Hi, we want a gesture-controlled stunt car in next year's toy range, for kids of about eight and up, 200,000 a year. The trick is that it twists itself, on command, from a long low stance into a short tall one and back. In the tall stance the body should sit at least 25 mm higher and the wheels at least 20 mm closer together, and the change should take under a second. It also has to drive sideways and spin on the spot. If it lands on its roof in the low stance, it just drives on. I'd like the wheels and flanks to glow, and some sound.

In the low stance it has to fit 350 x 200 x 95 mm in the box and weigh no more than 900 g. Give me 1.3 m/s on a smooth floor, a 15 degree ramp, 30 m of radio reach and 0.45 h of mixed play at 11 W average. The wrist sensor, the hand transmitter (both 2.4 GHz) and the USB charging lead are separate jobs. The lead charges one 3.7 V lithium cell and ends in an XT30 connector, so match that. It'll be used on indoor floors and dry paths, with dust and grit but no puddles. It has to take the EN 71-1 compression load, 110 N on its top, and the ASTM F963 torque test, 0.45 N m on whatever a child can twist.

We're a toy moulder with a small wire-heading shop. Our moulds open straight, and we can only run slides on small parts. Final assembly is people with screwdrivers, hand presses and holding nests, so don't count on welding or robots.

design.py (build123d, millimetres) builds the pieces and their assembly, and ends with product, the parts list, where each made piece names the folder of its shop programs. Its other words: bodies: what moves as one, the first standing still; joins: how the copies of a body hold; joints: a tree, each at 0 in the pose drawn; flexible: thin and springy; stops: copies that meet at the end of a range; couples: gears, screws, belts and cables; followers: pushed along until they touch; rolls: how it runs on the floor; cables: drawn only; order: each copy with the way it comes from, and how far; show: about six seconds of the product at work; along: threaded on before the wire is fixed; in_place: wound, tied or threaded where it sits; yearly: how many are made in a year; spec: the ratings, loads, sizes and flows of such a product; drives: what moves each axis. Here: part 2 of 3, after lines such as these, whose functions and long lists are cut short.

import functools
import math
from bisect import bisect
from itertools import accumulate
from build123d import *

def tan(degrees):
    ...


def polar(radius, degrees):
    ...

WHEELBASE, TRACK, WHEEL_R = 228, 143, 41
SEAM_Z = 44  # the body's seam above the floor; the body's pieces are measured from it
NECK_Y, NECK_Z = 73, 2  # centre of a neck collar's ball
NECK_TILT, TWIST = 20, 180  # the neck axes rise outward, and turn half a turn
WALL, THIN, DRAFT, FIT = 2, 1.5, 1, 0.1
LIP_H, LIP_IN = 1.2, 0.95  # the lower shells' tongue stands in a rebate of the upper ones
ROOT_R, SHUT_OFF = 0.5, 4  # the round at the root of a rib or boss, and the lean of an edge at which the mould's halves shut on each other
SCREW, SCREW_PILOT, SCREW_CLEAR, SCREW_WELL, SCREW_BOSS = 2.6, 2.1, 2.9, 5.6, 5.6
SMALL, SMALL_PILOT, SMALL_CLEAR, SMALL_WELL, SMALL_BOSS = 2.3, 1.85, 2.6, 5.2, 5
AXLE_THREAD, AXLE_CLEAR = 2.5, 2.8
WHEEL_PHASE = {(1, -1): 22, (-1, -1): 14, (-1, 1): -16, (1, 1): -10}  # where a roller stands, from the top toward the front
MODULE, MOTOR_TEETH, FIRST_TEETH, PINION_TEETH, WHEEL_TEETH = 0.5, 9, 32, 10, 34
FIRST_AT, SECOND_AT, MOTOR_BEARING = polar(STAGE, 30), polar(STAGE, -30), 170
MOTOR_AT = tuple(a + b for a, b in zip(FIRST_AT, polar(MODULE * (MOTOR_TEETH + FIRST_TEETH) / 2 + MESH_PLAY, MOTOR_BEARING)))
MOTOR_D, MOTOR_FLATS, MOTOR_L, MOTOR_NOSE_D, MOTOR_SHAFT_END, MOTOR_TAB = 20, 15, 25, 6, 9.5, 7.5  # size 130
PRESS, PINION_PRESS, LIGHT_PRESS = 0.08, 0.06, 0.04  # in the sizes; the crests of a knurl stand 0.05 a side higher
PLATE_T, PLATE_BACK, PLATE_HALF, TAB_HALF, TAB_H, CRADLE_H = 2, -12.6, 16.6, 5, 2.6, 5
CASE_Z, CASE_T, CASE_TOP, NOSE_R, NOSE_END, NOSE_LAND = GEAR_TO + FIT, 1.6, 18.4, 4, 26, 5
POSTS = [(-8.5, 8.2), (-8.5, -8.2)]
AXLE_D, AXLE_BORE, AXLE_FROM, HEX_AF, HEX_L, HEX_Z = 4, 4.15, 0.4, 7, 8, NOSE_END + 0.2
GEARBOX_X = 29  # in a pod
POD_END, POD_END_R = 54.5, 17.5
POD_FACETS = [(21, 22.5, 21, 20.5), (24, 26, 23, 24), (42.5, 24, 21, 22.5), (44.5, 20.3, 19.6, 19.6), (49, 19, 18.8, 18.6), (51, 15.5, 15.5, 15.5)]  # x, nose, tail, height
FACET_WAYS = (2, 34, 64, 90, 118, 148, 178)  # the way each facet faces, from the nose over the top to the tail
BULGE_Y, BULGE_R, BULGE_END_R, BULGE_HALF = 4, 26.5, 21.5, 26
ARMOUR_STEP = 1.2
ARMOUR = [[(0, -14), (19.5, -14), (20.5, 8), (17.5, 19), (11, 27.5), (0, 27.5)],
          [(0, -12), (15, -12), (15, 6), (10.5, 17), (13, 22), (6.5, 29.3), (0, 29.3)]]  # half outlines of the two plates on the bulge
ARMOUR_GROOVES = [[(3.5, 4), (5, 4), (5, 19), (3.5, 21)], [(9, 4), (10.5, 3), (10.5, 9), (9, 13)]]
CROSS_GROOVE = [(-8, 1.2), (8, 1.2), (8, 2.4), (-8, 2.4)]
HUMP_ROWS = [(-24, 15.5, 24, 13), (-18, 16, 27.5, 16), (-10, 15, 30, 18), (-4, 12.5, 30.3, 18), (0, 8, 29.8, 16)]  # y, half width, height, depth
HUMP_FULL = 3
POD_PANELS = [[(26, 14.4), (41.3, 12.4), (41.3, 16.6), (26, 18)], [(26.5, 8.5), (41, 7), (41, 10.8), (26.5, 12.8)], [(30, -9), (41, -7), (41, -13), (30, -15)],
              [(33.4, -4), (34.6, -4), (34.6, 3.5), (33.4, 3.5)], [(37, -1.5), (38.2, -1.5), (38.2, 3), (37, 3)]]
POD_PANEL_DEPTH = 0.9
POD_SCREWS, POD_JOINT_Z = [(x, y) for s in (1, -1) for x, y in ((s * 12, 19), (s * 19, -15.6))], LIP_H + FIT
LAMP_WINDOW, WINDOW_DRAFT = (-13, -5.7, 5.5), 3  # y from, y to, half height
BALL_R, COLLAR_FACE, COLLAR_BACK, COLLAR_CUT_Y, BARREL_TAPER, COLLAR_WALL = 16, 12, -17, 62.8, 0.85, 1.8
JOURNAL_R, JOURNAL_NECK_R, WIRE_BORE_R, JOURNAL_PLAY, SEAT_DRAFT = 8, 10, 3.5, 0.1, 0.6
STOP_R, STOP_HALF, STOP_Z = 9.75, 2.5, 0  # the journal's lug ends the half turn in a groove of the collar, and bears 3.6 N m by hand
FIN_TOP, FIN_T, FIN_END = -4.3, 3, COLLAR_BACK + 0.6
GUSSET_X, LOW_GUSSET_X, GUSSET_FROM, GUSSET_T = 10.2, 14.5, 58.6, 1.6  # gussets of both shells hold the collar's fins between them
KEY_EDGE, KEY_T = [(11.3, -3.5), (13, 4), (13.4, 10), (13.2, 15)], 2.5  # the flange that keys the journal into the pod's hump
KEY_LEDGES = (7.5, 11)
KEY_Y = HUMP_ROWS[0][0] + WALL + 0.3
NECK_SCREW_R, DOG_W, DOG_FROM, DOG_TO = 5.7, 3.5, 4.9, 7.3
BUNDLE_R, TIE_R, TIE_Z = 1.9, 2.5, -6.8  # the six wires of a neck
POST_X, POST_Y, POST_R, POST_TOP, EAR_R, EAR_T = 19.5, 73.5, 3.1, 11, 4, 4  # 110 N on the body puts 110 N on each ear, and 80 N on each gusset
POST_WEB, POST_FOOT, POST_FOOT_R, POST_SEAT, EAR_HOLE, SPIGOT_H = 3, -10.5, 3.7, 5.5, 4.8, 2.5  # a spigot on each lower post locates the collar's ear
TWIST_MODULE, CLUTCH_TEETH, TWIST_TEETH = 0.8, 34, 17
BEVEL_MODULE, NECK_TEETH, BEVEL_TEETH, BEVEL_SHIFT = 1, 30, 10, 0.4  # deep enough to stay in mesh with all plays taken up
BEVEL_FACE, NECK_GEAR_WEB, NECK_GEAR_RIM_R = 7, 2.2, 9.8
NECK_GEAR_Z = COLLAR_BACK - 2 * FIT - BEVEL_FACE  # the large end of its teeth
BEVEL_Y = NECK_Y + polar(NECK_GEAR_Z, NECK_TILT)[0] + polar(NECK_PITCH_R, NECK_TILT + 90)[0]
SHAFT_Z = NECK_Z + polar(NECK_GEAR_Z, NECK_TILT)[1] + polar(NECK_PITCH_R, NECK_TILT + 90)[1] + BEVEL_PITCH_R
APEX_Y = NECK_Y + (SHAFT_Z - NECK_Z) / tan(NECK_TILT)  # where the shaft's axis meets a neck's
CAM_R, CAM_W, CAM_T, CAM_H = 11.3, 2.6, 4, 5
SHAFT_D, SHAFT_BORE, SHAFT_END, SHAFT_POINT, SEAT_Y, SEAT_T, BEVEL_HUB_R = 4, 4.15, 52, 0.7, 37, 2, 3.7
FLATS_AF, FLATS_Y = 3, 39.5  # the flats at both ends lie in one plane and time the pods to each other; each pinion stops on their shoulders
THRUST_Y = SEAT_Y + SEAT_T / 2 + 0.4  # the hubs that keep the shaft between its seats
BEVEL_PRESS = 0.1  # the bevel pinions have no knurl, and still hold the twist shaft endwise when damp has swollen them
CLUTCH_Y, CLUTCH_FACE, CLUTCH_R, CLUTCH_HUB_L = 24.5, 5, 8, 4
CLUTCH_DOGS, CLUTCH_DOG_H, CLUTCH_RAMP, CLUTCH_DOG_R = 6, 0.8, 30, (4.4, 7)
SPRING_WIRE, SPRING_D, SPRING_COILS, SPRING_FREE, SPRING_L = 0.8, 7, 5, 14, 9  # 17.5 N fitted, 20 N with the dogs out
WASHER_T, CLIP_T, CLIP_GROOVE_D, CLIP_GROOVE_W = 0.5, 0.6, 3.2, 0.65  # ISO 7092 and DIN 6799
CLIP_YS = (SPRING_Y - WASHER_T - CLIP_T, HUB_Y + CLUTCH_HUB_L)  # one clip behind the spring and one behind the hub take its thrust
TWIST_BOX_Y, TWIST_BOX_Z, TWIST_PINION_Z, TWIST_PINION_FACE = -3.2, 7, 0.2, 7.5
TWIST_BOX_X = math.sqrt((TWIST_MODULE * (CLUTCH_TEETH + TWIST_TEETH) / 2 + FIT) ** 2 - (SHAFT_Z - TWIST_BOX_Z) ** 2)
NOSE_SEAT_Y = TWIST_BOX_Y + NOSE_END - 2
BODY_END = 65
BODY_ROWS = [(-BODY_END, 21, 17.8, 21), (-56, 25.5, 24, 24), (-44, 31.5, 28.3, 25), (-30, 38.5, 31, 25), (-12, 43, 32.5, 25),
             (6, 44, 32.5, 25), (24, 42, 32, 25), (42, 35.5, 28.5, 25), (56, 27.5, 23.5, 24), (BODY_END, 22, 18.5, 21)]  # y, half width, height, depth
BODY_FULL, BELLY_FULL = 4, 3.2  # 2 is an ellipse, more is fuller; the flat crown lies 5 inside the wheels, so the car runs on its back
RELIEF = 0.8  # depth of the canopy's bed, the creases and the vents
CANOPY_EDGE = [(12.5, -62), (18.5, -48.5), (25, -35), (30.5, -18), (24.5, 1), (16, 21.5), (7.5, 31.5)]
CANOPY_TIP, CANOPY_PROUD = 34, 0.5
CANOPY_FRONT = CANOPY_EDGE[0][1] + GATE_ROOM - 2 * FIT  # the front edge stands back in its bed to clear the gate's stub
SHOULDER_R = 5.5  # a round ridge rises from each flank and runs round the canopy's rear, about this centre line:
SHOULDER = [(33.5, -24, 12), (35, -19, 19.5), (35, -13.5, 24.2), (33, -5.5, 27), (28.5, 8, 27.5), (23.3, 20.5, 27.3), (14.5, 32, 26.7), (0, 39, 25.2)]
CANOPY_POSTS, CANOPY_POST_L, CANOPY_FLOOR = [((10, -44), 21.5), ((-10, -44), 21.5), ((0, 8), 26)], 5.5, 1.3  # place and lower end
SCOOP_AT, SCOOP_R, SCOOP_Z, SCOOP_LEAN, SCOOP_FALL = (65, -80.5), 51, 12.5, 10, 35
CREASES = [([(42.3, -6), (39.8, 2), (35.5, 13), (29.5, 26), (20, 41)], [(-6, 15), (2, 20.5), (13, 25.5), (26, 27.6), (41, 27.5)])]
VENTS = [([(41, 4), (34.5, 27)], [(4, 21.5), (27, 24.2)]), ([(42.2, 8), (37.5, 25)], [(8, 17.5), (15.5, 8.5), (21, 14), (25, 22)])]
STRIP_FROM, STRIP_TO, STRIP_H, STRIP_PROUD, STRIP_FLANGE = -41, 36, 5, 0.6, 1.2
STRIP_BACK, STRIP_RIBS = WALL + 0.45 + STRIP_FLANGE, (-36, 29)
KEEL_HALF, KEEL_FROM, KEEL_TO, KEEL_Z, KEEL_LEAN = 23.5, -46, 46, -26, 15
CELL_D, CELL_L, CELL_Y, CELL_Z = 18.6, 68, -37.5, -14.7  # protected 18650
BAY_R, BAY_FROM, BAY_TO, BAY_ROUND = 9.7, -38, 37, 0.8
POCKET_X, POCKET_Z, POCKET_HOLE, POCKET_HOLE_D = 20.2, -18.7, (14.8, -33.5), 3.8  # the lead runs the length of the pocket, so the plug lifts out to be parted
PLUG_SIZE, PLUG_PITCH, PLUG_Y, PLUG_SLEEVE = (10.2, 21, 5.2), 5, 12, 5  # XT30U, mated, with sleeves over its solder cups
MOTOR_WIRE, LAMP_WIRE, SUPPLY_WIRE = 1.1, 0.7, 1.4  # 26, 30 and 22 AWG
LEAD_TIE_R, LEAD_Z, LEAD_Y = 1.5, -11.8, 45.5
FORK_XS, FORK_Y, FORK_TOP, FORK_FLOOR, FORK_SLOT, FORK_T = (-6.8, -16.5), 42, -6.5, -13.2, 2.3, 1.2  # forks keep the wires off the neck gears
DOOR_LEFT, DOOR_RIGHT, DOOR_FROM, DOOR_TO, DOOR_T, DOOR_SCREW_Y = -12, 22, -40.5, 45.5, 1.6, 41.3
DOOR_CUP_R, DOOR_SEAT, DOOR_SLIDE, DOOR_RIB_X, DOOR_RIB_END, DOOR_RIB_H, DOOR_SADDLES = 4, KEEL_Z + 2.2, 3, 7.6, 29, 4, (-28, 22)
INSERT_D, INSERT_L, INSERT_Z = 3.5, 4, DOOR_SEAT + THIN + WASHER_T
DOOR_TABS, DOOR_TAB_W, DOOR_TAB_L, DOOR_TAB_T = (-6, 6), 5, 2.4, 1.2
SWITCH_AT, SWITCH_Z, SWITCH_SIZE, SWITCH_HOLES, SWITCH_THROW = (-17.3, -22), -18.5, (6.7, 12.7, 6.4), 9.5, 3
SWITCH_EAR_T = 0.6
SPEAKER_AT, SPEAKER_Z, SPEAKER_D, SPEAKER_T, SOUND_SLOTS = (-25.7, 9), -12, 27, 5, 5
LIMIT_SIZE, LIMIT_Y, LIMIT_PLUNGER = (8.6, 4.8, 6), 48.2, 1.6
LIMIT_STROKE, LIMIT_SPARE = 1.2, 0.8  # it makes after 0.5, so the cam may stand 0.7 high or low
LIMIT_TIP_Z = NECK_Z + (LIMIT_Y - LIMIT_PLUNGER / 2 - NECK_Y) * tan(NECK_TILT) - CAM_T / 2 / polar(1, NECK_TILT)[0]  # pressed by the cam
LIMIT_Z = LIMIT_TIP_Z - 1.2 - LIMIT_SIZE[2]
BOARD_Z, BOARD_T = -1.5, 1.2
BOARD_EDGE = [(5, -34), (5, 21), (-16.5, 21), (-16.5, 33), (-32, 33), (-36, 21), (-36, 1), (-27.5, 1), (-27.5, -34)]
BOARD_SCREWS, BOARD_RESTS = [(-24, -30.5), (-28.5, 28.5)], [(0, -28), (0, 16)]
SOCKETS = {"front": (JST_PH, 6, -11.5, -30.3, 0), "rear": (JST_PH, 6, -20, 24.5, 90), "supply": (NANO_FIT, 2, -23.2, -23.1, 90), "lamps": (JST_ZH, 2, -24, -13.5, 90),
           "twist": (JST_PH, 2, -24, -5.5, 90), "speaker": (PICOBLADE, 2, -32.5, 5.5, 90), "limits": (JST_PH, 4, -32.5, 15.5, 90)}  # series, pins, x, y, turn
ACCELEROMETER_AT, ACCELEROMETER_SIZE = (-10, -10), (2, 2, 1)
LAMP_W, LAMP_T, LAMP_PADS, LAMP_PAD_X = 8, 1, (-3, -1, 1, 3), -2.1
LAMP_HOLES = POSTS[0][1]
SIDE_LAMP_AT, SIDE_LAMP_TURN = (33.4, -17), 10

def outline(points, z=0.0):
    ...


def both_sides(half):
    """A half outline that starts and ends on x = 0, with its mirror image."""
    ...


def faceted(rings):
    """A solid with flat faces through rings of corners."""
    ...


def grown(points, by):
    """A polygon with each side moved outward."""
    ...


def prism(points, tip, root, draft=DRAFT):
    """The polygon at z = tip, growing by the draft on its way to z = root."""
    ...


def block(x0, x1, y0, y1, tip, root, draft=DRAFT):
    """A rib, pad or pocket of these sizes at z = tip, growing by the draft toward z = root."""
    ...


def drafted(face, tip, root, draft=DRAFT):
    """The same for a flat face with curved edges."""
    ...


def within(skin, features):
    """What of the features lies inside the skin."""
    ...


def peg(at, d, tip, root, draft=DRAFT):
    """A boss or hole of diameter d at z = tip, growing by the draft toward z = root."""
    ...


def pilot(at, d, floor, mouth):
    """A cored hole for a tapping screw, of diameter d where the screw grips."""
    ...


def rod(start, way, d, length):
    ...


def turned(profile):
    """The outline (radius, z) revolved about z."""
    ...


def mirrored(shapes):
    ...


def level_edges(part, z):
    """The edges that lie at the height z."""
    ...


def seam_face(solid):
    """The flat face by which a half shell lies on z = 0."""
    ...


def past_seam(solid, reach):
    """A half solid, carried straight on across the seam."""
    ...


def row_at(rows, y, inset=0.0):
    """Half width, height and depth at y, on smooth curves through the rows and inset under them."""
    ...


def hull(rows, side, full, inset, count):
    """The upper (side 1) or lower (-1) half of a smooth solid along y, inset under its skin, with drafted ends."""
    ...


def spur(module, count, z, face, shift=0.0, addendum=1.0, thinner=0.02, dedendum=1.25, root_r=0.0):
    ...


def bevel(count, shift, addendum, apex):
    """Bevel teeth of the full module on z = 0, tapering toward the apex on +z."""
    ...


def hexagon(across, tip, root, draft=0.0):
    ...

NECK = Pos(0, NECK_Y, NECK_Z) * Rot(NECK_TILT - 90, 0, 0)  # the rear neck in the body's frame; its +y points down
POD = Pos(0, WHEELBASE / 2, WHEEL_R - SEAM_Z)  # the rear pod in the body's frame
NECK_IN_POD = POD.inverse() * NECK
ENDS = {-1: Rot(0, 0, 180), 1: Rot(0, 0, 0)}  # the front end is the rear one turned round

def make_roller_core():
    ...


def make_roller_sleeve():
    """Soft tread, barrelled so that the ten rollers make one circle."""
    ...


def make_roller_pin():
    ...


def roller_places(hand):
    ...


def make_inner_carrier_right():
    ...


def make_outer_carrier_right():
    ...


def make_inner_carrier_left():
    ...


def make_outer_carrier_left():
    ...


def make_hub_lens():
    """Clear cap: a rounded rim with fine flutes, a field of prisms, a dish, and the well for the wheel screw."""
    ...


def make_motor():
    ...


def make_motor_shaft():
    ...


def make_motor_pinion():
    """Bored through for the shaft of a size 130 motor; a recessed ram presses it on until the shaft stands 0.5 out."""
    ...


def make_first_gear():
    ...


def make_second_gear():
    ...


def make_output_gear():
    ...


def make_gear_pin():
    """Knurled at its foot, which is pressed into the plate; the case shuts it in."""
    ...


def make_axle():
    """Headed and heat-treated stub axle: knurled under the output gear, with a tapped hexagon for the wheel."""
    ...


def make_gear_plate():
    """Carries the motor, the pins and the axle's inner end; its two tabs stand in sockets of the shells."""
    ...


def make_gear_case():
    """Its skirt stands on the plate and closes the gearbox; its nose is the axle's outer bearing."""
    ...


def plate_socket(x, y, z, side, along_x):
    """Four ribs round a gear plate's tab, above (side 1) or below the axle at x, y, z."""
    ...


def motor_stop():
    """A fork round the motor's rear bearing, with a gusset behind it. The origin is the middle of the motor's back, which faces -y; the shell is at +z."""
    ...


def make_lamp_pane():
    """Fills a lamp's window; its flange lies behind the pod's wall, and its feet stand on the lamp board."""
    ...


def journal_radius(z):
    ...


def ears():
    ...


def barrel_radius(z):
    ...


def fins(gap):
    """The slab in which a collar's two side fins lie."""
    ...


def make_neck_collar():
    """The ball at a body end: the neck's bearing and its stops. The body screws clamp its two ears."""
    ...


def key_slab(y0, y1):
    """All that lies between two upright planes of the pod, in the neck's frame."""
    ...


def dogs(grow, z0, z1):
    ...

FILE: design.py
def make_front_journal():
    """Hollow pivot: its flange is trapped in the pod, its other end carries the neck gear."""
    end, shoulder, far = COLLAR_BACK - 2 * FIT, COLLAR_FACE + FIT, 30
    with BuildPart() as journal:
        add(turned([(0, end), (journal_radius(end) - 0.4, end), (journal_radius(end + 0.4), end + 0.4), (journal_radius(shoulder), shoulder), (JOURNAL_NECK_R - 0.2, shoulder), (JOURNAL_NECK_R, far), (0, far)]))
        add(prism([*KEY_EDGE, *((-x, y) for x, y in KEY_EDGE[::-1])], 5, far, 0) & key_slab(KEY_Y, KEY_Y + KEY_T))
        add(peg((0, 0), 2 * STOP_R, shoulder, STOP_Z, -SEAT_DRAFT) & block(0, 20, -STOP_HALF, STOP_HALF, STOP_Z, far, SEAT_DRAFT))
        add(key_slab(KEY_Y + KEY_T, 20), mode=Mode.SUBTRACT)
        add(dogs(0, end - NECK_GEAR_WEB + 0.2, end))
        with BuildPart(mode=Mode.SUBTRACT):  # the wire way, wide down to the screw bosses
            add(turned([(0, end + WALL), (5.7, end + WALL), (6.1, shoulder + WALL), (7.3, shoulder + WALL + 1.2), (7.5, far), (0, far)]))
            add([peg((s * NECK_SCREW_R, 0), 4.2, end + 10.3, end, SEAT_DRAFT) for s in (1, -1)], mode=Mode.SUBTRACT)
        add([peg((0, 0), 2 * WIRE_BORE_R - 0.2, end, end + WALL + 1, 0), *(pilot((s * NECK_SCREW_R, 0), SMALL_PILOT, end + 9, end) for s in (1, -1))], mode=Mode.SUBTRACT)
    return journal.part


def make_rear_journal():
    """Both necks turn the same way round, so its lug is on the other side."""
    with BuildPart() as journal:
        add(mirror(make_front_journal(), Plane.YZ, mode=Mode.PRIVATE))
    return journal.part


def make_neck_gear():
    """Bevel gear. A dimple marks each of the two gaps that take the pinion's lowest tooth when the pod is on its stop."""
    web = BEVEL_FACE - NECK_GEAR_WEB
    with BuildPart() as gear:
        add(bevel(NECK_TEETH, -BEVEL_SHIFT, 1.05, (APEX_Y - NECK_Y) / polar(1, NECK_TILT)[0] - NECK_GEAR_Z))
        add([peg((0, s * CAM_R), 1, 0.4, 0, 30) for s in (1, -1)], mode=Mode.SUBTRACT)
        add([peg((0, 0), 2 * NECK_GEAR_RIM_R - 1, web, 0, 6), peg((0, 0), 2 * WIRE_BORE_R - 0.2, 0, BEVEL_FACE, 0), *dogs(FIT / 2, 0, BEVEL_FACE)], mode=Mode.SUBTRACT)
        with Locations((NECK_SCREW_R, 0), (-NECK_SCREW_R, 0)):
            Cylinder(SMALL_CLEAR / 2, 4 * BEVEL_FACE, mode=Mode.SUBTRACT)
    return gear.part


def make_cam_gear():
    """The rear neck's gear, whose cam presses the position switches."""
    with BuildPart() as gear:
        add(make_neck_gear())
        add(block(CAM_R - CAM_W / 2, CAM_R + CAM_W / 2, -CAM_T / 2, CAM_T / 2, 0, -CAM_H, -SEAT_DRAFT))
    return gear.part


def make_bevel_pinion():
    """Its bore has two flats, in line with a tooth; it is timed alike either way round."""
    hub_end, shoulder, flat = THRUST_Y - BEVEL_Y, FLATS_Y - BEVEL_Y, (FLATS_AF - BEVEL_PRESS) / 2
    with BuildPart() as pinion:
        add(bevel(BEVEL_TEETH, BEVEL_SHIFT, 0.95, APEX_Y - BEVEL_Y))
        add(peg((0, 0), 2 * BEVEL_HUB_R - 0.3, hub_end, 0))
        add([peg((0, 0), SHAFT_D - BEVEL_PRESS, hub_end, BEVEL_FACE, 0) & block(-3, 3, -flat, flat, hub_end, BEVEL_FACE, 0), peg((0, 0), SHAFT_D + FIT, shoulder, hub_end, 10)], mode=Mode.SUBTRACT)
    return pinion.part


def make_twist_shaft():
    """Two flats at each end for the pinions, one knurl under the clutch hub, and two grooves for the clips."""
    r, groove = SHAFT_D / 2, CLIP_GROOVE_D / 2
    grooves = [corner for y in CLIP_YS for corner in ((r, y), (groove, y), (groove, y + CLIP_GROOVE_W), (r, y + CLIP_GROOVE_W))]
    with BuildPart() as shaft:
        with BuildSketch(Plane.XZ):
            Polygon((0, -SHAFT_END), (r - SHAFT_POINT, -SHAFT_END), (r, SHAFT_POINT - SHAFT_END), *grooves, (r, SHAFT_END - SHAFT_POINT), (r - SHAFT_POINT, SHAFT_END), (0, SHAFT_END), align=None)
        revolve(axis=Axis.Z)
        add(mirrored([block(FLATS_AF / 2, r + 1, -r, r, s * FLATS_Y, s * SHAFT_END, 0) for s in (1, -1)]), mode=Mode.SUBTRACT)
    return shaft.part


def clutch_dog(grow):
    """A tooth with helical ramps and ends that are round about the shaft, standing down from z = 0; it rides out of its groove under overload."""
    mean, high = sum(CLUTCH_DOG_R) / 2, CLUTCH_DOG_H + grow
    tip, root = 0.4 + grow, 0.4 + grow + high / tan(CLUTCH_RAMP)
    inner, outer = CLUTCH_DOG_R[0] - 10 * grow, CLUTCH_DOG_R[1] + 10 * grow
    ramps = Solid.make_loft([Wire.make_polygon([(r, y * r / mean, z) for y, z in ((-root, 0), (root, 0), (tip, -high), (-tip, -high))]) for r in (inner - 1, outer + 1)], ruled=True)
    return ramps & turned([(inner, -2), (outer, -2), (outer, 1), (inner, 1)]).moved(Rot(0, 0, 180))


def make_clutch_gear():
    rim = TWIST_MODULE * CLUTCH_TEETH / 2 - 2.6
    with BuildPart() as gear:
        add(spur(TWIST_MODULE, CLUTCH_TEETH, 0, CLUTCH_FACE, thinner=0.04))
        add([turned([(4.2, 0), (rim, 0), (rim - 0.2, CLUTCH_FACE - 2.4), (4.4, CLUTCH_FACE - 2.4)]), peg((0, 0), SHAFT_D + 2 * FIT, 0, CLUTCH_FACE, 0)], mode=Mode.SUBTRACT)
        with PolarLocations(0, CLUTCH_DOGS):
            add(clutch_dog(0.02).moved(Pos(Z=CLUTCH_FACE)), mode=Mode.SUBTRACT)
    return gear.part


def make_clutch_hub():
    with BuildPart() as hub:
        add([peg((0, 0), 2 * CLUTCH_R, 0, WALL, 0), peg((0, 0), 2 * BEVEL_HUB_R, CLUTCH_HUB_L, WALL)])
        with PolarLocations(0, CLUTCH_DOGS):
            add(clutch_dog(0))
        add([peg((0, 0), SHAFT_D - LIGHT_PRESS, 0, CLUTCH_HUB_L, 0), peg((0, 0), SHAFT_D - LIGHT_PRESS, 0.3, 0, 45)], mode=Mode.SUBTRACT)
    return hub.part


def make_clutch_spring():
    with BuildPart() as spring:
        with BuildSketch():
            Circle(SPRING_D / 2)
            Circle(SPRING_D / 2 - SPRING_WIRE, mode=Mode.SUBTRACT)
        extrude(amount=SPRING_L)
    return spring.part


def make_twist_pinion():
    with BuildPart() as pinion:
        add(spur(TWIST_MODULE, TWIST_TEETH, TWIST_PINION_Z, TWIST_PINION_FACE, thinner=0.04))
        add(peg((0, 0), 10.6, HEX_L + THIN, TWIST_PINION_FACE))
        add([hexagon(HEX_AF + FIT, 0, HEX_L), peg((0, 0), AXLE_CLEAR, 0, HEX_L + THIN, 0)], mode=Mode.SUBTRACT)
    return pinion.part


# ================================================================ pod
def facet_rows(inset):
    rows = [(x + 0.5 * inset * (1 if k < 2 else -1), *sizes) for k, (x, *sizes) in enumerate(POD_FACETS)]
    return [(-r[0], *r[1:]) for r in rows[::-1]] + rows


def facet_reach(way, nose, tail, high):
    """How far the facet that faces that way lies from the axle."""
    return (nose if way < 90 else tail) * polar(1, way)[0] ** 2 + high * polar(1, way)[1] ** 2


def facet_ring(x, nose, tail, high, side, inset):
    """The corners of a half section whose facets face fixed ways."""
    lines = [(polar(1, way), facet_reach(way, nose, tail, high) - inset) for way in FACET_WAYS]
    lines = [((0, 1), 0), *lines, ((0, 1), 0)]
    return [(x, (p * d - q * b) / (a * d - b * c), side * (a * q - c * p) / (a * d - b * c)) for ((a, b), p), ((c, d), q) in zip(lines, lines[1:])]


@functools.cache
def facets(side, inset):
    """The faceted blocks at both ends, with their waist and steps."""
    return faceted([facet_ring(*row, side, inset) for row in facet_rows(inset)])


def rounded_facets(side, inset):
    """The same with their steps rounded, for the inside."""
    rows = facet_rows(inset)
    blocks = block(rows[0][0], rows[-1][0], -40, 40, 0, side * 40, 0)
    for way in FACET_WAYS:
        steps = [(x, facet_reach(way, *sizes) - inset) for x, *sizes in rows]
        outside = outline([(-60, steps[0][1]), *steps, (60, steps[-1][1]), (60, 60), (-60, 60)], -60)
        outside = outside.fillet_2d(WALL / 2, [v for v in outside.vertices() if rows[len(POD_FACETS)][0] < abs(v.X) < rows[-1][0]])
        blocks -= Solid.extrude(outside, (0, 0, 120)).moved(Rot(side * way, 0, 0))
    return blocks


def bulge(side, inset):
    """The round middle of the pod."""
    end, mid = BULGE_Y + BULGE_END_R - inset, BULGE_Y + BULGE_R - inset
    back = BULGE_HALF + 2 - inset / 2
    profile = Wire([Edge.make_three_point_arc((-BULGE_HALF, end), (0, mid), (BULGE_HALF, end)),
                    *Wire.make_polygon([(BULGE_HALF, end), (back, BULGE_Y), (-back, BULGE_Y), (-BULGE_HALF, end)], close=False).edges()])
    return Solid.revolve(Face(profile), 180, Axis((0, BULGE_Y, 0), (side, 0, 0)))


@functools.cache
def pod_skin(side, inset, blocks=facets):
    """The upper (side 1) or lower half of a pod as one solid, inset under its outside."""
    drum = Solid.revolve(outline([(-60, 0), (60, 0), (60, POD_END_R - inset), (-60, POD_END_R - inset)]), 180, Axis((0, 0, 0), (side, 0, 0)))
    with BuildPart() as skin:
        add([blocks(side, inset), bulge(side, inset), hull(HUMP_ROWS, side, HUMP_FULL, inset, 8)])
        add(drum & block(inset - POD_END, POD_END - inset, -30, 30, -side, side * 30, -DRAFT))
        if side > 0:
            for step, half in enumerate(ARMOUR, 1):
                add(bulge(side, inset - step * ARMOUR_STEP) & prism(grown(both_sides(half), -inset), 1, 35, -DRAFT))
    return skin.part


def pod_room(side):
    """The inside of a half pod, rounded at its steps and where it meets the end walls and the neck's wall."""
    room = pod_skin(side, WALL, rounded_facets)
    crowns = [(e, e @ 0.5) for e in room.edges() if abs((e @ 0.5).Z) > 10]
    return room.fillet(WALL / 2, [e for e, at in crowns if abs(at.X) > POD_END - 1.5 * WALL or at.Y < KEY_Y + 0.3])


def pod_fittings(side):
    """Sockets for both gear plates and the neck's key, and the stop behind the motor that lies in this half."""
    sockets = [plate_socket(s * (GEARBOX_X + PLATE_T / 2), 0, 0, side, False) for s in (1, -1)]
    stop = motor_stop().moved(Rot(0, 90 - 90 * side, 0) * Pos(GEARBOX_X - MOTOR_L, *MOTOR_AT) * Rot(0, 0, -90))
    behind = KEY_Y + KEY_T + FIT + 0.2
    cheeks = [block(*sorted((s * 7.5, s * 17)), behind, behind + 1.3, 0, side * 30, SEAT_DRAFT) for s in (1, -1)]
    return [*sockets, stop, *cheeks]


def pod_openings(side):
    """The seats of the gearbox noses and the lamps' windows in both end walls."""
    y0, y1, high = LAMP_WINDOW
    return mirrored([rod((POD_END - 3, 0, 0), (1, 0, 0), 2 * NOSE_R + 2 * FIT, 4), block(POD_END - 3, POD_END + 1, y0, y1, side * high, -side * 2, WINDOW_DRAFT)])


def neck_way():
    """The journal's way through the pod's wall, widening down to the seam."""
    r, reach = JOURNAL_NECK_R + FIT / 2, 20
    x, y = polar(r, -SHUT_OFF)
    foot = x + reach * tan(SHUT_OFF), y + reach
    section = Wire([Edge.make_three_point_arc((-x, y), (0, -r), (x, y)), *Wire.make_polygon([(x, y), foot, (-foot[0], foot[1]), (-x, y)], close=False).edges()])
    return Solid.extrude(Face(section), (0, 0, 30)).moved(NECK_IN_POD) & block(-20, 20, -30, KEY_Y + KEY_T + FIT, -1, 30, 0)


def make_pod_upper():
    with BuildPart() as shell:
        add(pod_skin(1, 0))
        add(pod_room(1), mode=Mode.SUBTRACT)
        add(within(pod_skin(1, WALL / 2), [*pod_fittings(1), *(peg(at, SCREW_BOSS, POD_JOINT_Z, 32) for at in POD_SCREWS)]))
        add([pilot(at, SCREW_PILOT, 17 if at[1] > 0 else 9.5, POD_JOINT_Z) for at in POD_SCREWS], mode=Mode.SUBTRACT)
        add(Solid.extrude(seam_face(pod_skin(1, LIP_IN)), (0, 0, LIP_H + FIT)), mode=Mode.SUBTRACT)
        add([*pod_openings(1), neck_way()], mode=Mode.SUBTRACT)
        panels = mirrored([prism(p, 10, 30, 3) for p in POD_PANELS])
        grooves = [*mirrored([prism(p, 15, 32, 2) for p in ARMOUR_GROOVES]), prism(CROSS_GROOVE, 25, 32, 2)]
        add([*(p - facets(1, POD_PANEL_DEPTH) for p in panels), *(g - bulge(1, -1.4 * ARMOUR_STEP) for g in grooves)], mode=Mode.SUBTRACT)
    return shell.part


def screw_wells(places, joint_z, floor_z):
    return [peg(at, SCREW_WELL, joint_z - WALL, floor_z, SEAT_DRAFT) for at in places]


def make_pod_lower():
    key_foot = (NECK_IN_POD * Pos(0, KEY_EDGE[-1][1], 0)).position
    foot_z = key_foot.Z + (KEY_Y - key_foot.Y) * tan(NECK_TILT)
    with BuildPart() as shell:
        add(pod_skin(-1, 0))
        add(Solid.extrude(seam_face(pod_skin(-1, LIP_IN + FIT)), (0, 0, LIP_H)))
        add(past_seam(pod_room(-1), 2 * LIP_H), mode=Mode.SUBTRACT)
        ledges = mirrored([block(x - 0.7, x + 0.7, KEY_Y - 2, KEY_Y + KEY_T + 1, foot_z - FIT / 2, -30, SEAT_DRAFT) for x in KEY_LEDGES])
        wells = [peg(at, SCREW_WELL + 2.6, POD_JOINT_Z, -32, SEAT_DRAFT) for at in POD_SCREWS]
        add(within(past_seam(pod_skin(-1, WALL * 0.7), 10), [*pod_fittings(-1), *ledges, *wells]))
        add([*screw_wells(POD_SCREWS, POD_JOINT_Z, -32), *(peg(at, SCREW_CLEAR, POD_JOINT_Z - WALL, POD_JOINT_Z, 0) for at in POD_SCREWS), *pod_openings(-1)], mode=Mode.SUBTRACT)
        add(block(-JOURNAL_NECK_R, JOURNAL_NECK_R, -30, KEY_Y, 0, 5, 0), mode=Mode.SUBTRACT)
    return shell.part


# ================================================================ body
def scoop(grow):
    """The wheel-arch hollow in the front flank: a steep wall, a blend, and a floor that falls outward."""
    r, z = SCOOP_R + grow, SCOOP_Z - grow * 0.6
    with BuildPart() as tool:
        with BuildSketch(Plane.XZ) as profile:
            Polygon((r - 14, z - 14 * tan(SCOOP_FALL)), (r, z), (r + 25 * tan(SCOOP_LEAN), z + 25), (r - 14, z + 25), align=None)
            fillet(profile.vertices().sort_by_distance((r, z, 0))[0], 2.5 + grow)
        revolve(axis=Axis.Z, revolution_arc=70)
    return tool.part.moved(Pos(*SCOOP_AT) * Rot(0, 0, 115))


@functools.cache
def top_hull(inset):
    return hull(BODY_ROWS, 1, BODY_FULL, inset, 16)


def shoulder(inset):
    """A ridge with a round top and drafted sides, which stand in the hull."""
    path = Edge.make_spline([Vector(p) for p in (*SHOULDER, *((-x, y, z) for x, y, z in SHOULDER[-2::-1]))])
    r, foot = SHOULDER_R - inset, 10
    x, z = polar(r, 2 * DRAFT)
    flank = Wire.make_polygon([(x, z), (x + foot * tan(2 * DRAFT), z - foot), (-x - foot * tan(2 * DRAFT), z - foot), (-x, z)], close=False)
    section = Wire([Edge.make_three_point_arc((-x, z), (0, r), (x, z)), *flank.edges()])
    ways = [(path @ (k / 36), Vector((path % (k / 36)).X, (path % (k / 36)).Y)) for k in range(37)]
    return Solid.make_loft([section.moved(Plane(at - (0, 0, inset / 10), x_dir=Vector(0, 0, 1).cross(way), z_dir=way).location) for at, way in ways])


@functools.cache
def top_skin(inset):
    return (top_hull(inset) + shoulder(inset)).cut(*mirrored([scoop(inset)]))


@functools.cache
def belly_skin(inset):
    """The belly, with the flat keel that takes the door and the switch."""
    with BuildSketch() as keel:
        with Locations((0, (KEEL_FROM + KEEL_TO) / 2)):
            RectangleRounded(2 * (KEEL_HALF - 0.7 * inset), KEEL_TO - KEEL_FROM - 1.4 * inset, 8 - 0.7 * inset)
    return hull(BODY_ROWS, -1, BELLY_FULL, inset, 16) + drafted(keel.face(), KEEL_Z + inset, -15, KEEL_LEAN)


def canopy_plan(grow):
    right = [(x + grow, y) for x, y in CANOPY_EDGE]
    right[0] = (right[0][0], right[0][1] - grow)
    left = [(-x, y) for x, y in right[::-1]]
    return Face(Wire([Edge.make_spline([Vector(p) for p in (*right, (0, CANOPY_TIP + grow), *left)]), Edge.make_line(left[-1], right[0])]))


def make_canopy():
    """Three screws draw it onto its bed, which carries it when the car lands on its back."""
    with BuildPart() as canopy:
        extrude(canopy_plan(0), 50, dir=(0, 0, 1))
        split(bisect_by=Plane.XZ.offset(-CANOPY_FRONT), keep=Keep.BOTTOM)
        add(top_hull(-CANOPY_PROUD), mode=Mode.INTERSECT)
        add(top_hull(RELIEF - 0.02), mode=Mode.SUBTRACT)
        add([peg(at, SMALL_BOSS - 0.4, z, 45) & top_hull(0.2) for at, z in CANOPY_POSTS])
        add([pilot(at, SMALL_PILOT, z + CANOPY_POST_L, z) for at, z in CANOPY_POSTS], mode=Mode.SUBTRACT)
    return canopy.part


def relief(wall, sill, smooth):
    """The room outside an upright wall and above a sill."""
    def closed(points, far):
        line = [Edge.make_spline([Vector(p) for p in points])] if smooth else Wire.make_polygon(points, close=False).edges()
        return Face(Wire([*line, *Wire.make_polygon([points[-1], Vector(points[-1]) + far, Vector(points[0]) + far, points[0]], close=False).edges()]))
    plan = closed([(x, y, 0) for x, y in wall], Vector(40, 0, 0))
    side = closed([(0, y, z) for y, z in sill], Vector(0, 0, 30))
    return Solid.extrude(plan, (0, 0, 45)) & Solid.extrude(side, (50, 0, 0))


def collar_way(side):
    """The collar's barrel, carried straight to the seam so that the shell can be drawn and put on."""
    r = lambda z: barrel_radius(z) + FIT / 2
    plane = Face(Wire.make_polygon([(NECK * Pos(s * (r(z) - 0.02), 0, z)).position for s, z in ((-1, -20), (1, -20), (1, 10), (-1, 10))]))
    barrel = peg((0, 0), 2 * r(-20), -20, 10, BARREL_TAPER).moved(NECK)
    return (barrel + Solid.extrude(plane, (0, 0, -side * 10))) & block(-20, 20, COLLAR_CUT_Y - 0.2, 90, side * 30, -side * 30, SEAT_DRAFT)


def collar_gussets():
    """They bear on the collar's fins when the car lands on its back or in the raised stance."""
    rings = [[(GUSSET_X + s * (GUSSET_T / 2 + z * tan(SEAT_DRAFT)), y, z) for s, y in ((-1, inner), (1, inner), (1, BODY_END), (-1, BODY_END))] for inner, z in ((57, 0), (50, 24))]
    return mirrored([faceted(rings).cut(collar_way(1), fins(FIT / 2).moved(NECK))])


def low_gussets():
    """They bear on the collar's fins when the car stands or lands on its wheels."""
    rib = block(LOW_GUSSET_X - GUSSET_T / 2, LOW_GUSSET_X + GUSSET_T / 2, GUSSET_FROM, BODY_END, 0, KEEL_Z, SEAT_DRAFT)
    return mirrored([rib.cut(collar_way(-1), block(-20, 20, -20, FIN_TOP + FIN_T + FIT / 2, FIN_END, COLLAR_FACE, SEAT_DRAFT).moved(NECK), block(0, 20, 50, 70, -0.8, 1, 0))])


def at_both_ends(shapes):
    return [s.moved(turn) for turn in ENDS.values() for s in shapes]


def strip_notches(side):
    return mirrored([block(27, 50, STRIP_FROM - FIT, STRIP_TO + FIT, side * (STRIP_H / 2 + FIT / 2), -side * 3, 0)])


def split_seat(x, y, z, d, half, side):
    """A rib that comes from the upper (side 1) or lower shell and ends in half a bearing."""
    return block(x - half, x + half, y - SEAT_T / 2, y + SEAT_T / 2, z + side * 0.03, side * 40, SEAT_DRAFT) - rod((x, y - 3, z), (0, 1, 0), d, 6)


def twist_seats(side):
    return [*(split_seat(0, s * SEAT_Y, SHAFT_Z, SHAFT_BORE, 5, side) for s in (1, -1)),
            split_seat(TWIST_BOX_X, NOSE_SEAT_Y, TWIST_BOX_Z, 2 * NOSE_R + 2 * FIT, 6, side), plate_socket(TWIST_BOX_X, TWIST_BOX_Y + PLATE_T / 2, TWIST_BOX_Z, side, True)]


SIDE_LAMP = Pos(*SIDE_LAMP_AT, 0) * Rot(0, 0, -SIDE_LAMP_TURN)  # its +x faces the lens


def post_webs(side, top):
    return mirrored([block(POST_X - POST_WEB - FIT, POST_X - FIT, BODY_END - 1.5, POST_Y - 1, top, side * EAR_T / 2)])


def make_body_upper():
    with BuildPart() as shell:
        add(top_skin(0))
        over_canopy = lambda grow, start: Solid.extrude(canopy_plan(grow), (0, 0, 45)) & block(-40, 40, start, BODY_END, 45, STRIP_H, 0)
        reliefs = [*mirrored([*(relief(*c, True) for c in CREASES), *(relief(*v, False) for v in VENTS)]), over_canopy(2 * FIT, -BODY_END)]
        add([r - top_hull(RELIEF) for r in reliefs], mode=Mode.SUBTRACT)
        add(top_skin(WALL) - (over_canopy(THIN, CANOPY_EDGE[0][1] + 1) - top_hull(WALL + RELIEF)), mode=Mode.SUBTRACT)  # the wall follows the canopy's bed
        add([Solid.extrude(seam_face(top_skin(LIP_IN)), (0, 0, LIP_H + FIT)), *strip_notches(1), *at_both_ends([collar_way(1)])], mode=Mode.SUBTRACT)
        lamp_keepers = mirrored([block(-1.5, 2.2, -THIN / 2, THIN / 2, LAMP_W / 2 + FIT, 40, SEAT_DRAFT).moved(SIDE_LAMP)])
        wells = [peg(at, SMALL_WELL + 2.4, z - CANOPY_FLOOR, 45) for at, z in CANOPY_POSTS]
        add(within(top_skin(1.5), [*twist_seats(1), *at_both_ends(collar_gussets()), *lamp_keepers, *wells]))
        add([h for at, z in CANOPY_POSTS for h in (peg(at, SMALL_WELL - 0.3, z, 45), peg(at, SMALL_CLEAR, z - CANOPY_FLOOR, z, 0))], mode=Mode.SUBTRACT)
        with BuildPart() as posts:
            add([peg(at, 2 * POST_R - 0.3, POST_TOP, EAR_T / 2) for at in ears()])
            fillet(posts.edges().group_by(Axis.Z)[-1], 0.7)
            add(post_webs(1, POST_TOP - 2))
        add(posts.part.moved(ENDS[-1]))
        add(at_both_ends([pilot(at, SCREW_PILOT, POST_TOP - 1.6, EAR_T / 2) for at in ears()]), mode=Mode.SUBTRACT)
    return shell.part

def bay(grow, floor):
    """The cell's bay and the plug's pocket beside it, grown by a wall, with rounded corners."""
    r, foot = BAY_R + grow, BAY_R + grow + tan(DRAFT) * (CELL_Z - floor)
    vault = Wire([Edge.make_three_point_arc((r, -60, CELL_Z), (0, -60, CELL_Z + r), (-r, -60, CELL_Z)),
                  *Wire.make_polygon([(-r, -60, CELL_Z), (-foot, -60, floor), (foot, -60, floor), (r, -60, CELL_Z)], close=False).edges()])
    pocket = block(0, POCKET_X + grow, -60, 60, POCKET_Z + grow, floor)
    room = Solid.extrude(Face(vault), (0, 120, 0)) + pocket
    room = room.fillet(BAY_ROUND + grow, level_edges(room, POCKET_Z + grow).filter_by(Axis.Y).sort_by(Axis.X)[-1:])
    room = room.fillet(BAY_ROUND + THIN - grow, level_edges(room, POCKET_Z + grow).filter_by(Axis.Y).sort_by(Axis.X)[:1])
    room &= block(-30, 30, BAY_FROM - grow, BAY_TO + grow, 0, floor - 1)
    return room.fillet(BAY_ROUND + grow / 3, [e for e in room.edges() if abs((e @ 0.5).Y) > BAY_TO - 1 and (e @ 0.5).Z > floor + FIT])


def cup_way(grow):
    half = DOOR_CUP_R + 0.2 + grow
    return block(-half, half, BAY_TO - 0.5, DOOR_SCREW_Y + DOOR_SLIDE + half, INSERT_Z + grow, KEEL_Z - 1)


def door_recess():
    """The door's bed, open at the rear so that it can slide, and the ways for its two tabs and its screw's cup."""
    bed = block(DOOR_LEFT - FIT, DOOR_RIGHT + FIT, DOOR_FROM - FIT, 55, KEEL_Z + DOOR_T, KEEL_Z - 2, 0)
    return [bed, cup_way(0), *(block(x - DOOR_TAB_W / 2 - 0.2, x + DOOR_TAB_W / 2 + 0.2, DOOR_FROM - FIT, BAY_FROM + 1, KEEL_Z + 2 * DOOR_TAB_T + 0.3, KEEL_Z - 1, 0) for x in DOOR_TABS)]


def tab_windows():
    """Open from inside, over the ledges on which the door's tabs rest."""
    return [block(x - DOOR_TAB_W / 2 - 0.2, x + DOOR_TAB_W / 2 + 0.2, DOOR_FROM - DOOR_TAB_L - 0.4, DOOR_FROM - FIT, KEEL_Z + DOOR_TAB_T, KEEL_Z + 5, 0) for x in DOOR_TABS]


def belly_openings():
    """The switch's slot and the speaker's grille."""
    x, y = SWITCH_AT
    slots = [(SPEAKER_AT[1] + 3.6 * (k - SOUND_SLOTS // 2), 5 - abs(k - SOUND_SLOTS // 2)) for k in range(SOUND_SLOTS)]
    return [block(x - 2, x + 2, y - 3.8, y + 3.8, KEEL_Z + WALL + 1, KEEL_Z - 1, 3),
            *(block(SPEAKER_AT[0] - 0.8 - 1.6 * n, SPEAKER_AT[0] - 0.8, y - 0.7, y + 0.7, SPEAKER_Z - 3, KEEL_Z - 1, 2) for y, n in slots)]


def wire_forks():
    """The wires of each neck are pressed into two forks; those in front have a second slot for the supply leads."""
    def fork(x, slots):
        prongs = block(x - FORK_T / 2, x + FORK_T / 2, slots[0][0] - slots[0][1] / 2 - FORK_T, slots[-1][0] + slots[-1][1] / 2 + FORK_T, FORK_TOP, KEEL_Z, SEAT_DRAFT)
        return prongs.cut(*(block(x - 2, x + 2, y - wide / 2, y + wide / 2, FORK_FLOOR, 0, SEAT_DRAFT) for y, wide in slots))
    return [fork(x, slots) for x in FORK_XS for slots in ([(FORK_Y, FORK_SLOT)], [(-LEAD_Y, SUPPLY_WIRE), (-FORK_Y, FORK_SLOT)])]


def belly_fittings():
    """Pockets, posts and ribs that stand on the belly's inside."""
    floor = KEEL_Z - 4
    a, b = LIMIT_SIZE[0] / 2 + 0.03, LIMIT_SIZE[1] / 2 + 0.03
    pocket = block(CAM_R - a - 1.1, CAM_R + a + 1.1, LIMIT_Y - b - 1.1, LIMIT_Y + b + 1.1, LIMIT_Z + 2.5, floor, SEAT_DRAFT).cut(
        block(CAM_R - a, CAM_R + a, LIMIT_Y - b, LIMIT_Y + b, LIMIT_Z, 0, 0), block(CAM_R - a + 0.8, CAM_R + a - 0.8, LIMIT_Y - b + 0.8, LIMIT_Y + b - 0.8, LIMIT_Z, floor, -SEAT_DRAFT))
    end = LAMP_HOLES + LAMP_W / 2
    lamp_post = block(-1.6, 1.6, end - 2, end + 1.2, 2, floor, SEAT_DRAFT).cut(block(-0.55, 0.55, end - 3, end + 0.05, -LAMP_W / 2 + 0.3, 3, SEAT_DRAFT))
    lamp_posts = [p.moved(SIDE_LAMP) for p in (lamp_post, lamp_post.mirror(Plane.XZ), block(-1.6, 1.6, -0.6, 0.6, -LAMP_W / 2, floor, SEAT_DRAFT))]
    speaker_rib = block(SPEAKER_D / 2 - 2, SPEAKER_D / 2 + 1.4, -0.7, 0.7, SPEAKER_Z + 2, floor, SEAT_DRAFT)
    speaker_ribs = [(speaker_rib - peg((0, 0), SPEAKER_D + FIT, SPEAKER_Z, 0, 0)).moved(Pos(*SPEAKER_AT) * Rot(0, 0, turn)) for turn in (60, 120, 255, 310)]
    stop = motor_stop().moved(Pos(TWIST_BOX_X + MOTOR_AT[0], TWIST_BOX_Y - MOTOR_L, TWIST_BOX_Z - MOTOR_AT[1]) * Rot(0, 180, 0))
    backs = [(y, row_at(BODY_ROWS, y, STRIP_BACK)[0] - 0.45) for y in STRIP_RIBS]
    lens_ribs = [block(x - 1.6, 50, y - 0.5, y + 0.5, 2, floor, SEAT_DRAFT) - block(x, 60, y - 2, y + 2, -STRIP_H / 2 - 1.3, 3, SEAT_DRAFT) for y, x in backs]
    return [*mirrored([pocket, *lamp_posts, *lens_ribs]), *speaker_ribs, stop, *twist_seats(-1), *at_both_ends(low_gussets()), *wire_forks(),
            *(peg(at, SMALL_BOSS - 0.4, BOARD_Z, floor, SEAT_DRAFT) for at in BOARD_SCREWS), *(peg(at, 2.4, BOARD_Z, CELL_Z) for at in BOARD_RESTS),
            *(peg(at, SMALL_BOSS - 0.4, SWITCH_Z, floor) for at in switch_screws()), cup_way(WALL), peg((0, DOOR_SCREW_Y), 2 * INSERT_D, INSERT_Z + INSERT_L + 2.5, floor)]


def switch_screws():
    return [(SWITCH_AT[0], SWITCH_AT[1] + s * SWITCH_HOLES) for s in (1, -1)]


def make_body_lower():
    pad = block(DOOR_LEFT - THIN, DOOR_RIGHT + THIN, DOOR_FROM - 4, KEEL_TO + 3, KEEL_Z + DOOR_T + 1.8, KEEL_Z, 0)
    with BuildPart() as shell:
        add(belly_skin(0))
        add(Solid.extrude(seam_face(belly_skin(LIP_IN + FIT)), (0, 0, LIP_H)))
        add(past_seam(belly_skin(WALL), 2 * LIP_H), mode=Mode.SUBTRACT)
        add([*strip_notches(-1), *at_both_ends([collar_way(-1)])], mode=Mode.SUBTRACT)
        inside = past_seam(belly_skin(WALL * 0.7), 20)
        add(within(inside, [pad, bay(THIN, KEEL_Z), *belly_fittings()]))
        with BuildPart(mode=Mode.PRIVATE) as post:
            add([peg((0, 0), 2 * POST_FOOT_R, POST_FOOT, -EAR_T / 2), peg((0, 0), EAR_HOLE - FIT, -EAR_T / 2, SPIGOT_H - EAR_T / 2, 0)])
            chamfer(post.edges().group_by(Axis.Z)[-1], 0.3)
        add(at_both_ends([*(post.part.moved(Pos(*at)) for at in ears()), *post_webs(-1, POST_FOOT)]))
        add([bay(0, KEEL_Z - 1), *door_recess(), *tab_windows(), *belly_openings(), peg(POCKET_HOLE, POCKET_HOLE_D, POCKET_Z - 1, POCKET_Z + 2, 0)], mode=Mode.SUBTRACT)
        add(block(-0.6, 0.6, CELL_Y + CELL_L + 0.3, BAY_TO + 0.5, CELL_Z - 2, CELL_Z + BAY_R + 0.5))  # the cell's end stop
        add([*at_both_ends([h for at in ears() for h in (peg(at, SCREW_CLEAR, -POST_SEAT, EAR_T, 0), peg(at, SCREW_WELL - 0.3, -POST_SEAT, POST_FOOT))]),
             *(pilot(at, SMALL_PILOT, BOARD_Z - 14, BOARD_Z) for at in BOARD_SCREWS), *(pilot(at, SMALL_PILOT, KEEL_Z + 1.2, SWITCH_Z) for at in switch_screws()),
             peg((0, DOOR_SCREW_Y), INSERT_D, INSERT_Z + INSERT_L + 1.2, INSERT_Z, 0)], mode=Mode.SUBTRACT)
    return shell.part


def make_battery_door():
    """Two tabs in front, a captive screw in a cup behind, and a ribbed cradle under the cell."""
    with BuildPart() as door:
        with BuildSketch(Plane.XY.offset(KEEL_Z)):
            with Locations(((DOOR_LEFT + DOOR_RIGHT) / 2, (DOOR_FROM + DOOR_TO) / 2)):
                RectangleRounded(DOOR_RIGHT - DOOR_LEFT, DOOR_TO - DOOR_FROM, 2)
        extrude(amount=DOOR_T)
        tab_z = KEEL_Z + DOOR_TAB_T + FIT / 2
        add([block(x - DOOR_TAB_W / 2, x + DOOR_TAB_W / 2, DOOR_FROM - DOOR_TAB_L, DOOR_FROM + 2, tab_z, tab_z + DOOR_TAB_T, 0) for x in DOOR_TABS])
        add([block(-DOOR_RIB_X - 0.5, DOOR_RIB_X + 0.5, y - 0.5, y + 0.5, KEEL_Z + 3.6, KEEL_Z + 1) - rod((0, y - 2, CELL_Z), (0, 1, 0), CELL_D + 0.05, 4) for y in DOOR_SADDLES])
        add(mirrored([block(DOOR_RIB_X, DOOR_RIB_X + 1.1, -DOOR_RIB_END, DOOR_RIB_END, KEEL_Z + DOOR_T + DOOR_RIB_H, KEEL_Z + 1)]))
        screw = (0, DOOR_SCREW_Y)
        add(peg(screw, 2 * DOOR_CUP_R - FIT, DOOR_SEAT + THIN, KEEL_Z + 1))
        add([peg(screw, SCREW_WELL - 0.2, DOOR_SEAT, KEEL_Z), peg(screw, AXLE_CLEAR, KEEL_Z, INSERT_Z, 0), *(block(-5, 5, y, y + 1.2, KEEL_Z + 0.4, KEEL_Z, 20) for y in (26, 29, 32))], mode=Mode.SUBTRACT)
    return door.part


def make_side_lens():
    """A strip that follows the seam; its flange lies behind both shells."""
    def section(y):
        face, wall, back = (row_at(BODY_ROWS, y, inset)[0] for inset in (-STRIP_PROUD, STRIP_BACK - STRIP_FLANGE, STRIP_BACK))
        edge, high = face - STRIP_PROUD - 0.3, STRIP_H / 2
        corners = [(edge, high), (wall, high), (wall, high + 1.2), (back, high + 1.2), (back, -high - 1.2), (wall, -high - 1.2), (wall, -high), (edge, -high)]
        return Wire([*Wire.make_polygon([(x, y, z) for x, z in corners], close=False).edges(), Edge.make_three_point_arc((edge, y, -high), (face, y, 0), (edge, y, high))])
    with BuildPart() as lens:
        add(Solid.make_loft([section(STRIP_FROM + (STRIP_TO - STRIP_FROM) * k / 11) for k in range(12)]))
    return lens.part


# ================================================================ boards and bought parts
def make_main_board():
    with BuildPart() as board:
        with BuildSketch() as plan:
            Polygon(*BOARD_EDGE, align=None)
            fillet(plan.vertices(), 1)
            with Locations(*BOARD_SCREWS):
                Circle(SMALL_CLEAR / 2, mode=Mode.SUBTRACT)
        extrude(amount=BOARD_T)
    return board.part


def make_lamp_board():
    with BuildPart() as board:
        with BuildSketch():
            SlotCenterToCenter(2 * LAMP_HOLES, LAMP_W, rotation=90)
            with Locations((0, LAMP_HOLES), (0, -LAMP_HOLES)):
                Circle(SMALL_CLEAR / 2, mode=Mode.SUBTRACT)
        extrude(amount=LAMP_T)
    return board.part


def make_socket(series, pins):
    """An upright header with its keyed plug in it, as one piece"""
    pitch, ends, wide, high = series
    with BuildPart() as socket:
        Box(pitch * (pins - 1) + ends, wide, high - 2, align=(Align.CENTER, Align.CENTER, Align.MIN))
        Box(pitch * (pins + 0.5), wide - 1.1, high, align=(Align.CENTER, Align.CENTER, Align.MIN))
    return socket.part


def make_cable_tie(r):
    """Drawn tight round the wires behind a hole that it can't pass, so it takes their pull."""
    with BuildPart() as tie:
        with BuildSketch():
            Circle(r + 0.9)
            with Locations((0, r + 1.4)):
                Rectangle(3.4, 2.4)
            Circle(r, mode=Mode.SUBTRACT)
        extrude(amount=2.5)
    return tie.part


def make_cell():
    with BuildPart() as cell:
        Cylinder(CELL_D / 2, CELL_L, align=(Align.CENTER, Align.CENTER, Align.MIN))
        fillet(cell.edges().filter_by(GeomType.CIRCLE), 0.8)
    return cell.part


def make_battery_plug():
    """Both halves, mated, as one piece with their sleeves"""
    wide, long, high = PLUG_SIZE
    with BuildPart() as plug:
        Box(wide, long, high, align=(Align.CENTER, Align.CENTER, Align.MIN))
        fillet(plug.edges().filter_by(Axis.Y).group_by(Axis.X)[0], 2)  # the round side keys it
        add(mirrored([rod((PLUG_PITCH / 2, -long / 2 - PLUG_SLEEVE, high / 2), (0, 1, 0), 3, long + 2 * PLUG_SLEEVE)]))
    return plug.part


def make_power_switch():
    wide, long, high = SWITCH_SIZE
    with BuildPart() as switch:
        with BuildSketch():
            RectangleRounded(wide, 2 * SWITCH_HOLES + 5, 1.5)
            with Locations((0, SWITCH_HOLES), (0, -SWITCH_HOLES)):
                Circle(SMALL_CLEAR / 2, mode=Mode.SUBTRACT)
        extrude(amount=SWITCH_EAR_T)
        Box(wide, long, high, align=(Align.CENTER, Align.CENTER, Align.MIN))
        with Locations((0, 0, high), (0, -4.5, high), (0, 4.5, high)):  # terminals
            Box(1.6, 0.6, 2, align=(Align.CENTER, Align.CENTER, Align.MIN))
        Box(3.1, 4.1 + SWITCH_THROW, 3, align=(Align.CENTER, Align.CENTER, Align.MIN), mode=Mode.SUBTRACT)
    return switch.part


def make_power_slider():
    with BuildPart() as slider:
        add(block(-1.5, 1.5, -2, 2, KEEL_Z - SWITCH_Z - 1.5, 2.95, 0))
    return slider.part


def make_position_switch():
    wide, long, high = LIMIT_SIZE
    with BuildPart() as switch:
        Box(wide, long, high, align=(Align.CENTER, Align.CENTER, Align.MIN))
        with Locations((-2.5, -long / 2, high - 1.5), (2.5, -long / 2, high - 1.5)):  # terminals
            Box(1, 2, 0.4)
        add(peg((0, 0), LIMIT_PLUNGER + 0.06, high - 3 - LIMIT_SPARE, high, 0), mode=Mode.SUBTRACT)
    return switch.part


def make_position_plunger():
    with BuildPart() as plunger:
        add(peg((0, 0), LIMIT_PLUNGER, LIMIT_SIZE[2] - 2.8, LIMIT_TIP_Z - LIMIT_Z, 0))
    return plunger.part


def make_accelerometer():
    with BuildPart() as chip:
        Box(*ACCELEROMETER_SIZE, align=(Align.CENTER, Align.CENTER, Align.MIN))
    return chip.part


def make_speaker():
    with BuildPart() as speaker:
        add(turned([(0, 1), (SPEAKER_D / 2 - 2.2, 0.4), (SPEAKER_D / 2 - 2.2, 0), (SPEAKER_D / 2, 0), (SPEAKER_D / 2, 2.2), (7, 3), (7, SPEAKER_T), (0, SPEAKER_T)]))
    return speaker.part


def make_screw(d, length, head_d, head_h, pointed=True):
    """Pan head with a cross recess; the origin is under the head."""
    tip = [(0.1 * d, -length), (d / 2, 0.8 * d - length)] if pointed else [(d / 2 - 0.3, -length), (d / 2, 0.3 - length)]
    with BuildPart() as screw:
        add(turned([(0, -length), *tip, (d / 2, 0), (head_d / 2, 0), (head_d / 2, 0.55 * head_h), (0.32 * head_d, head_h), (0, head_h)]))
        with Locations((0, 0, head_h)), PolarLocations(0, 2, 0, 180):
            Box(0.55 * head_d, 0.6, 1.2 * head_h, mode=Mode.SUBTRACT)
    return screw.part


def make_ring(bore, outside, high):
    with BuildPart() as ring:
        with BuildSketch():
            Circle(outside / 2)
            Circle(bore / 2, mode=Mode.SUBTRACT)
        extrude(amount=high)
    return ring.part


def make_clip():
    with BuildPart() as clip:
        with BuildSketch():
            Circle(3.5)
            Circle(CLIP_GROOVE_D / 2, mode=Mode.SUBTRACT)
            Polygon((0, 1.35), (0, -1.35), (4, -1.9), (4, 1.9), align=None, mode=Mode.SUBTRACT)
        extrude(amount=CLIP_T)
    return clip.part


# ================================================================ where everything sits
BODY = Pos(0, 0, SEAM_Z)
END_NAMES = {-1: "front", 1: "rear"}
CORNERS = list(WHEEL_PHASE)  # (side, end); the car faces -y, so +x is its left
CORNER_NAMES = [f"{END_NAMES[end]} {'left' if side > 0 else 'right'}" for side, end in CORNERS]
HANDS = [-side * end for side, end in CORNERS]  # equal hands on each diagonal
PODS = [BODY * turn * POD for turn in ENDS.values()]
NECKS = [BODY * turn * NECK for turn in ENDS.values()]
NECK_GEARS = [neck * Pos(Z=NECK_GEAR_Z) for neck in NECKS]  # the rear one's cam swings over the top
SHAFT = BODY * Pos(Z=SHAFT_Z) * Rot(-90, 0, 0)
PINIONS = [BODY * turn * Pos(0, BEVEL_Y, SHAFT_Z) * Rot(-90, 0, 0) * Rot(0, 0, 90) for turn in ENDS.values()]
GEARBOXES = [*(Plane((side * GEARBOX_X, end * WHEELBASE / 2, WHEEL_R), x_dir=(0, end, 0), z_dir=(side, 0, 0)).location for side, end in CORNERS),
             BODY * Pos(TWIST_BOX_X, TWIST_BOX_Y, TWIST_BOX_Z) * Rot(-90, 0, 0)]


def meshed(turn, count, at, other_count, other_at):
    """How a gear at other_at is turned when it meshes with one that stands at that turn."""
    line = math.degrees(math.atan2(other_at[1] - at[1], other_at[0] - at[0]))
    return line + 180 + 180 / other_count - (turn - line) * count / other_count


AXLE_TURNS = [*(math.degrees(math.atan2(side * end * polar(1, phase)[0], -end * polar(1, phase)[1])) for (side, end), phase in WHEEL_PHASE.items()),
              meshed(0, CLUTCH_TEETH, (0, -SHAFT_Z), TWIST_TEETH, (TWIST_BOX_X, -TWIST_BOX_Z))]
SECOND_TURNS = [meshed(turn, WHEEL_TEETH, (0, 0), PINION_TEETH, SECOND_AT) for turn in AXLE_TURNS]
FIRST_TURNS = [meshed(turn, WHEEL_TEETH, SECOND_AT, PINION_TEETH, FIRST_AT) for turn in SECOND_TURNS]
MOTOR_TURNS = [meshed(turn, FIRST_TEETH, FIRST_AT, MOTOR_TEETH, MOTOR_AT) for turn in FIRST_TURNS]


def on_gearboxes(at, turns):
    return [box * Pos(*at) * Rot(0, 0, turn) for box, turn in zip(GEARBOXES, turns)]


AXLES = on_gearboxes((0, 0), AXLE_TURNS)
WHEELS = [axle * Pos(Z=TRACK / 2 - GEARBOX_X) for axle in AXLES[:4]]
ROLLER_PLACES = [wheel * place for wheel, hand in zip(WHEELS, HANDS) for place in roller_places(hand)]
FLIP = Rot(180, 0, 0)
POD_LAMPS = [box * Pos(POSTS[0][0], 0, CASE_TOP) for box in GEARBOXES[:4]]
SIDE_LAMPS = [BODY * Pos(s * SIDE_LAMP_AT[0], SIDE_LAMP_AT[1]) * Rot(0, 0, 90 - s * (90 + SIDE_LAMP_TURN)) * Pos(X=-LAMP_T / 2) * Rot(0, 90, 0) for s in (1, -1)]
SOCKET_PLACES = {name: BODY * Pos(x, y, BOARD_Z + BOARD_T) * Rot(0, 0, turn) for name, (_, _, x, y, turn) in SOCKETS.items()}
POWER_SWITCH = BODY * Pos(*SWITCH_AT, SWITCH_Z)
LIMITS = [BODY * Pos(s * CAM_R, LIMIT_Y, LIMIT_Z) for s in (1, -1)]
POCKET_MID = POCKET_HOLE[0]

if __name__ == "__main__":
    pod_upper, pod_lower, pane, collar, neck_tie = make_pod_upper(), make_pod_lower(), make_lamp_pane(), make_neck_collar(), make_cable_tie(TIE_R)
    bevel_pinion, clip = make_bevel_pinion(), make_clip()
    plate, case, motor, motor_shaft, motor_pinion = make_gear_plate(), make_gear_case(), make_motor(), make_motor_shaft(), make_motor_pinion()
    first_gear, second_gear, output_gear, gear_pin, axle = make_first_gear(), make_second_gear(), make_output_gear(), make_gear_pin(), make_axle()
    inner = {1: make_inner_carrier_right(), -1: make_inner_carrier_left()}
    outer = {1: make_outer_carrier_right(), -1: make_outer_carrier_left()}
    core, sleeve, roller_pin, hub_lens, side_lens, lamp = make_roller_core(), make_roller_sleeve(), make_roller_pin(), make_hub_lens(), make_side_lens(), make_lamp_board()
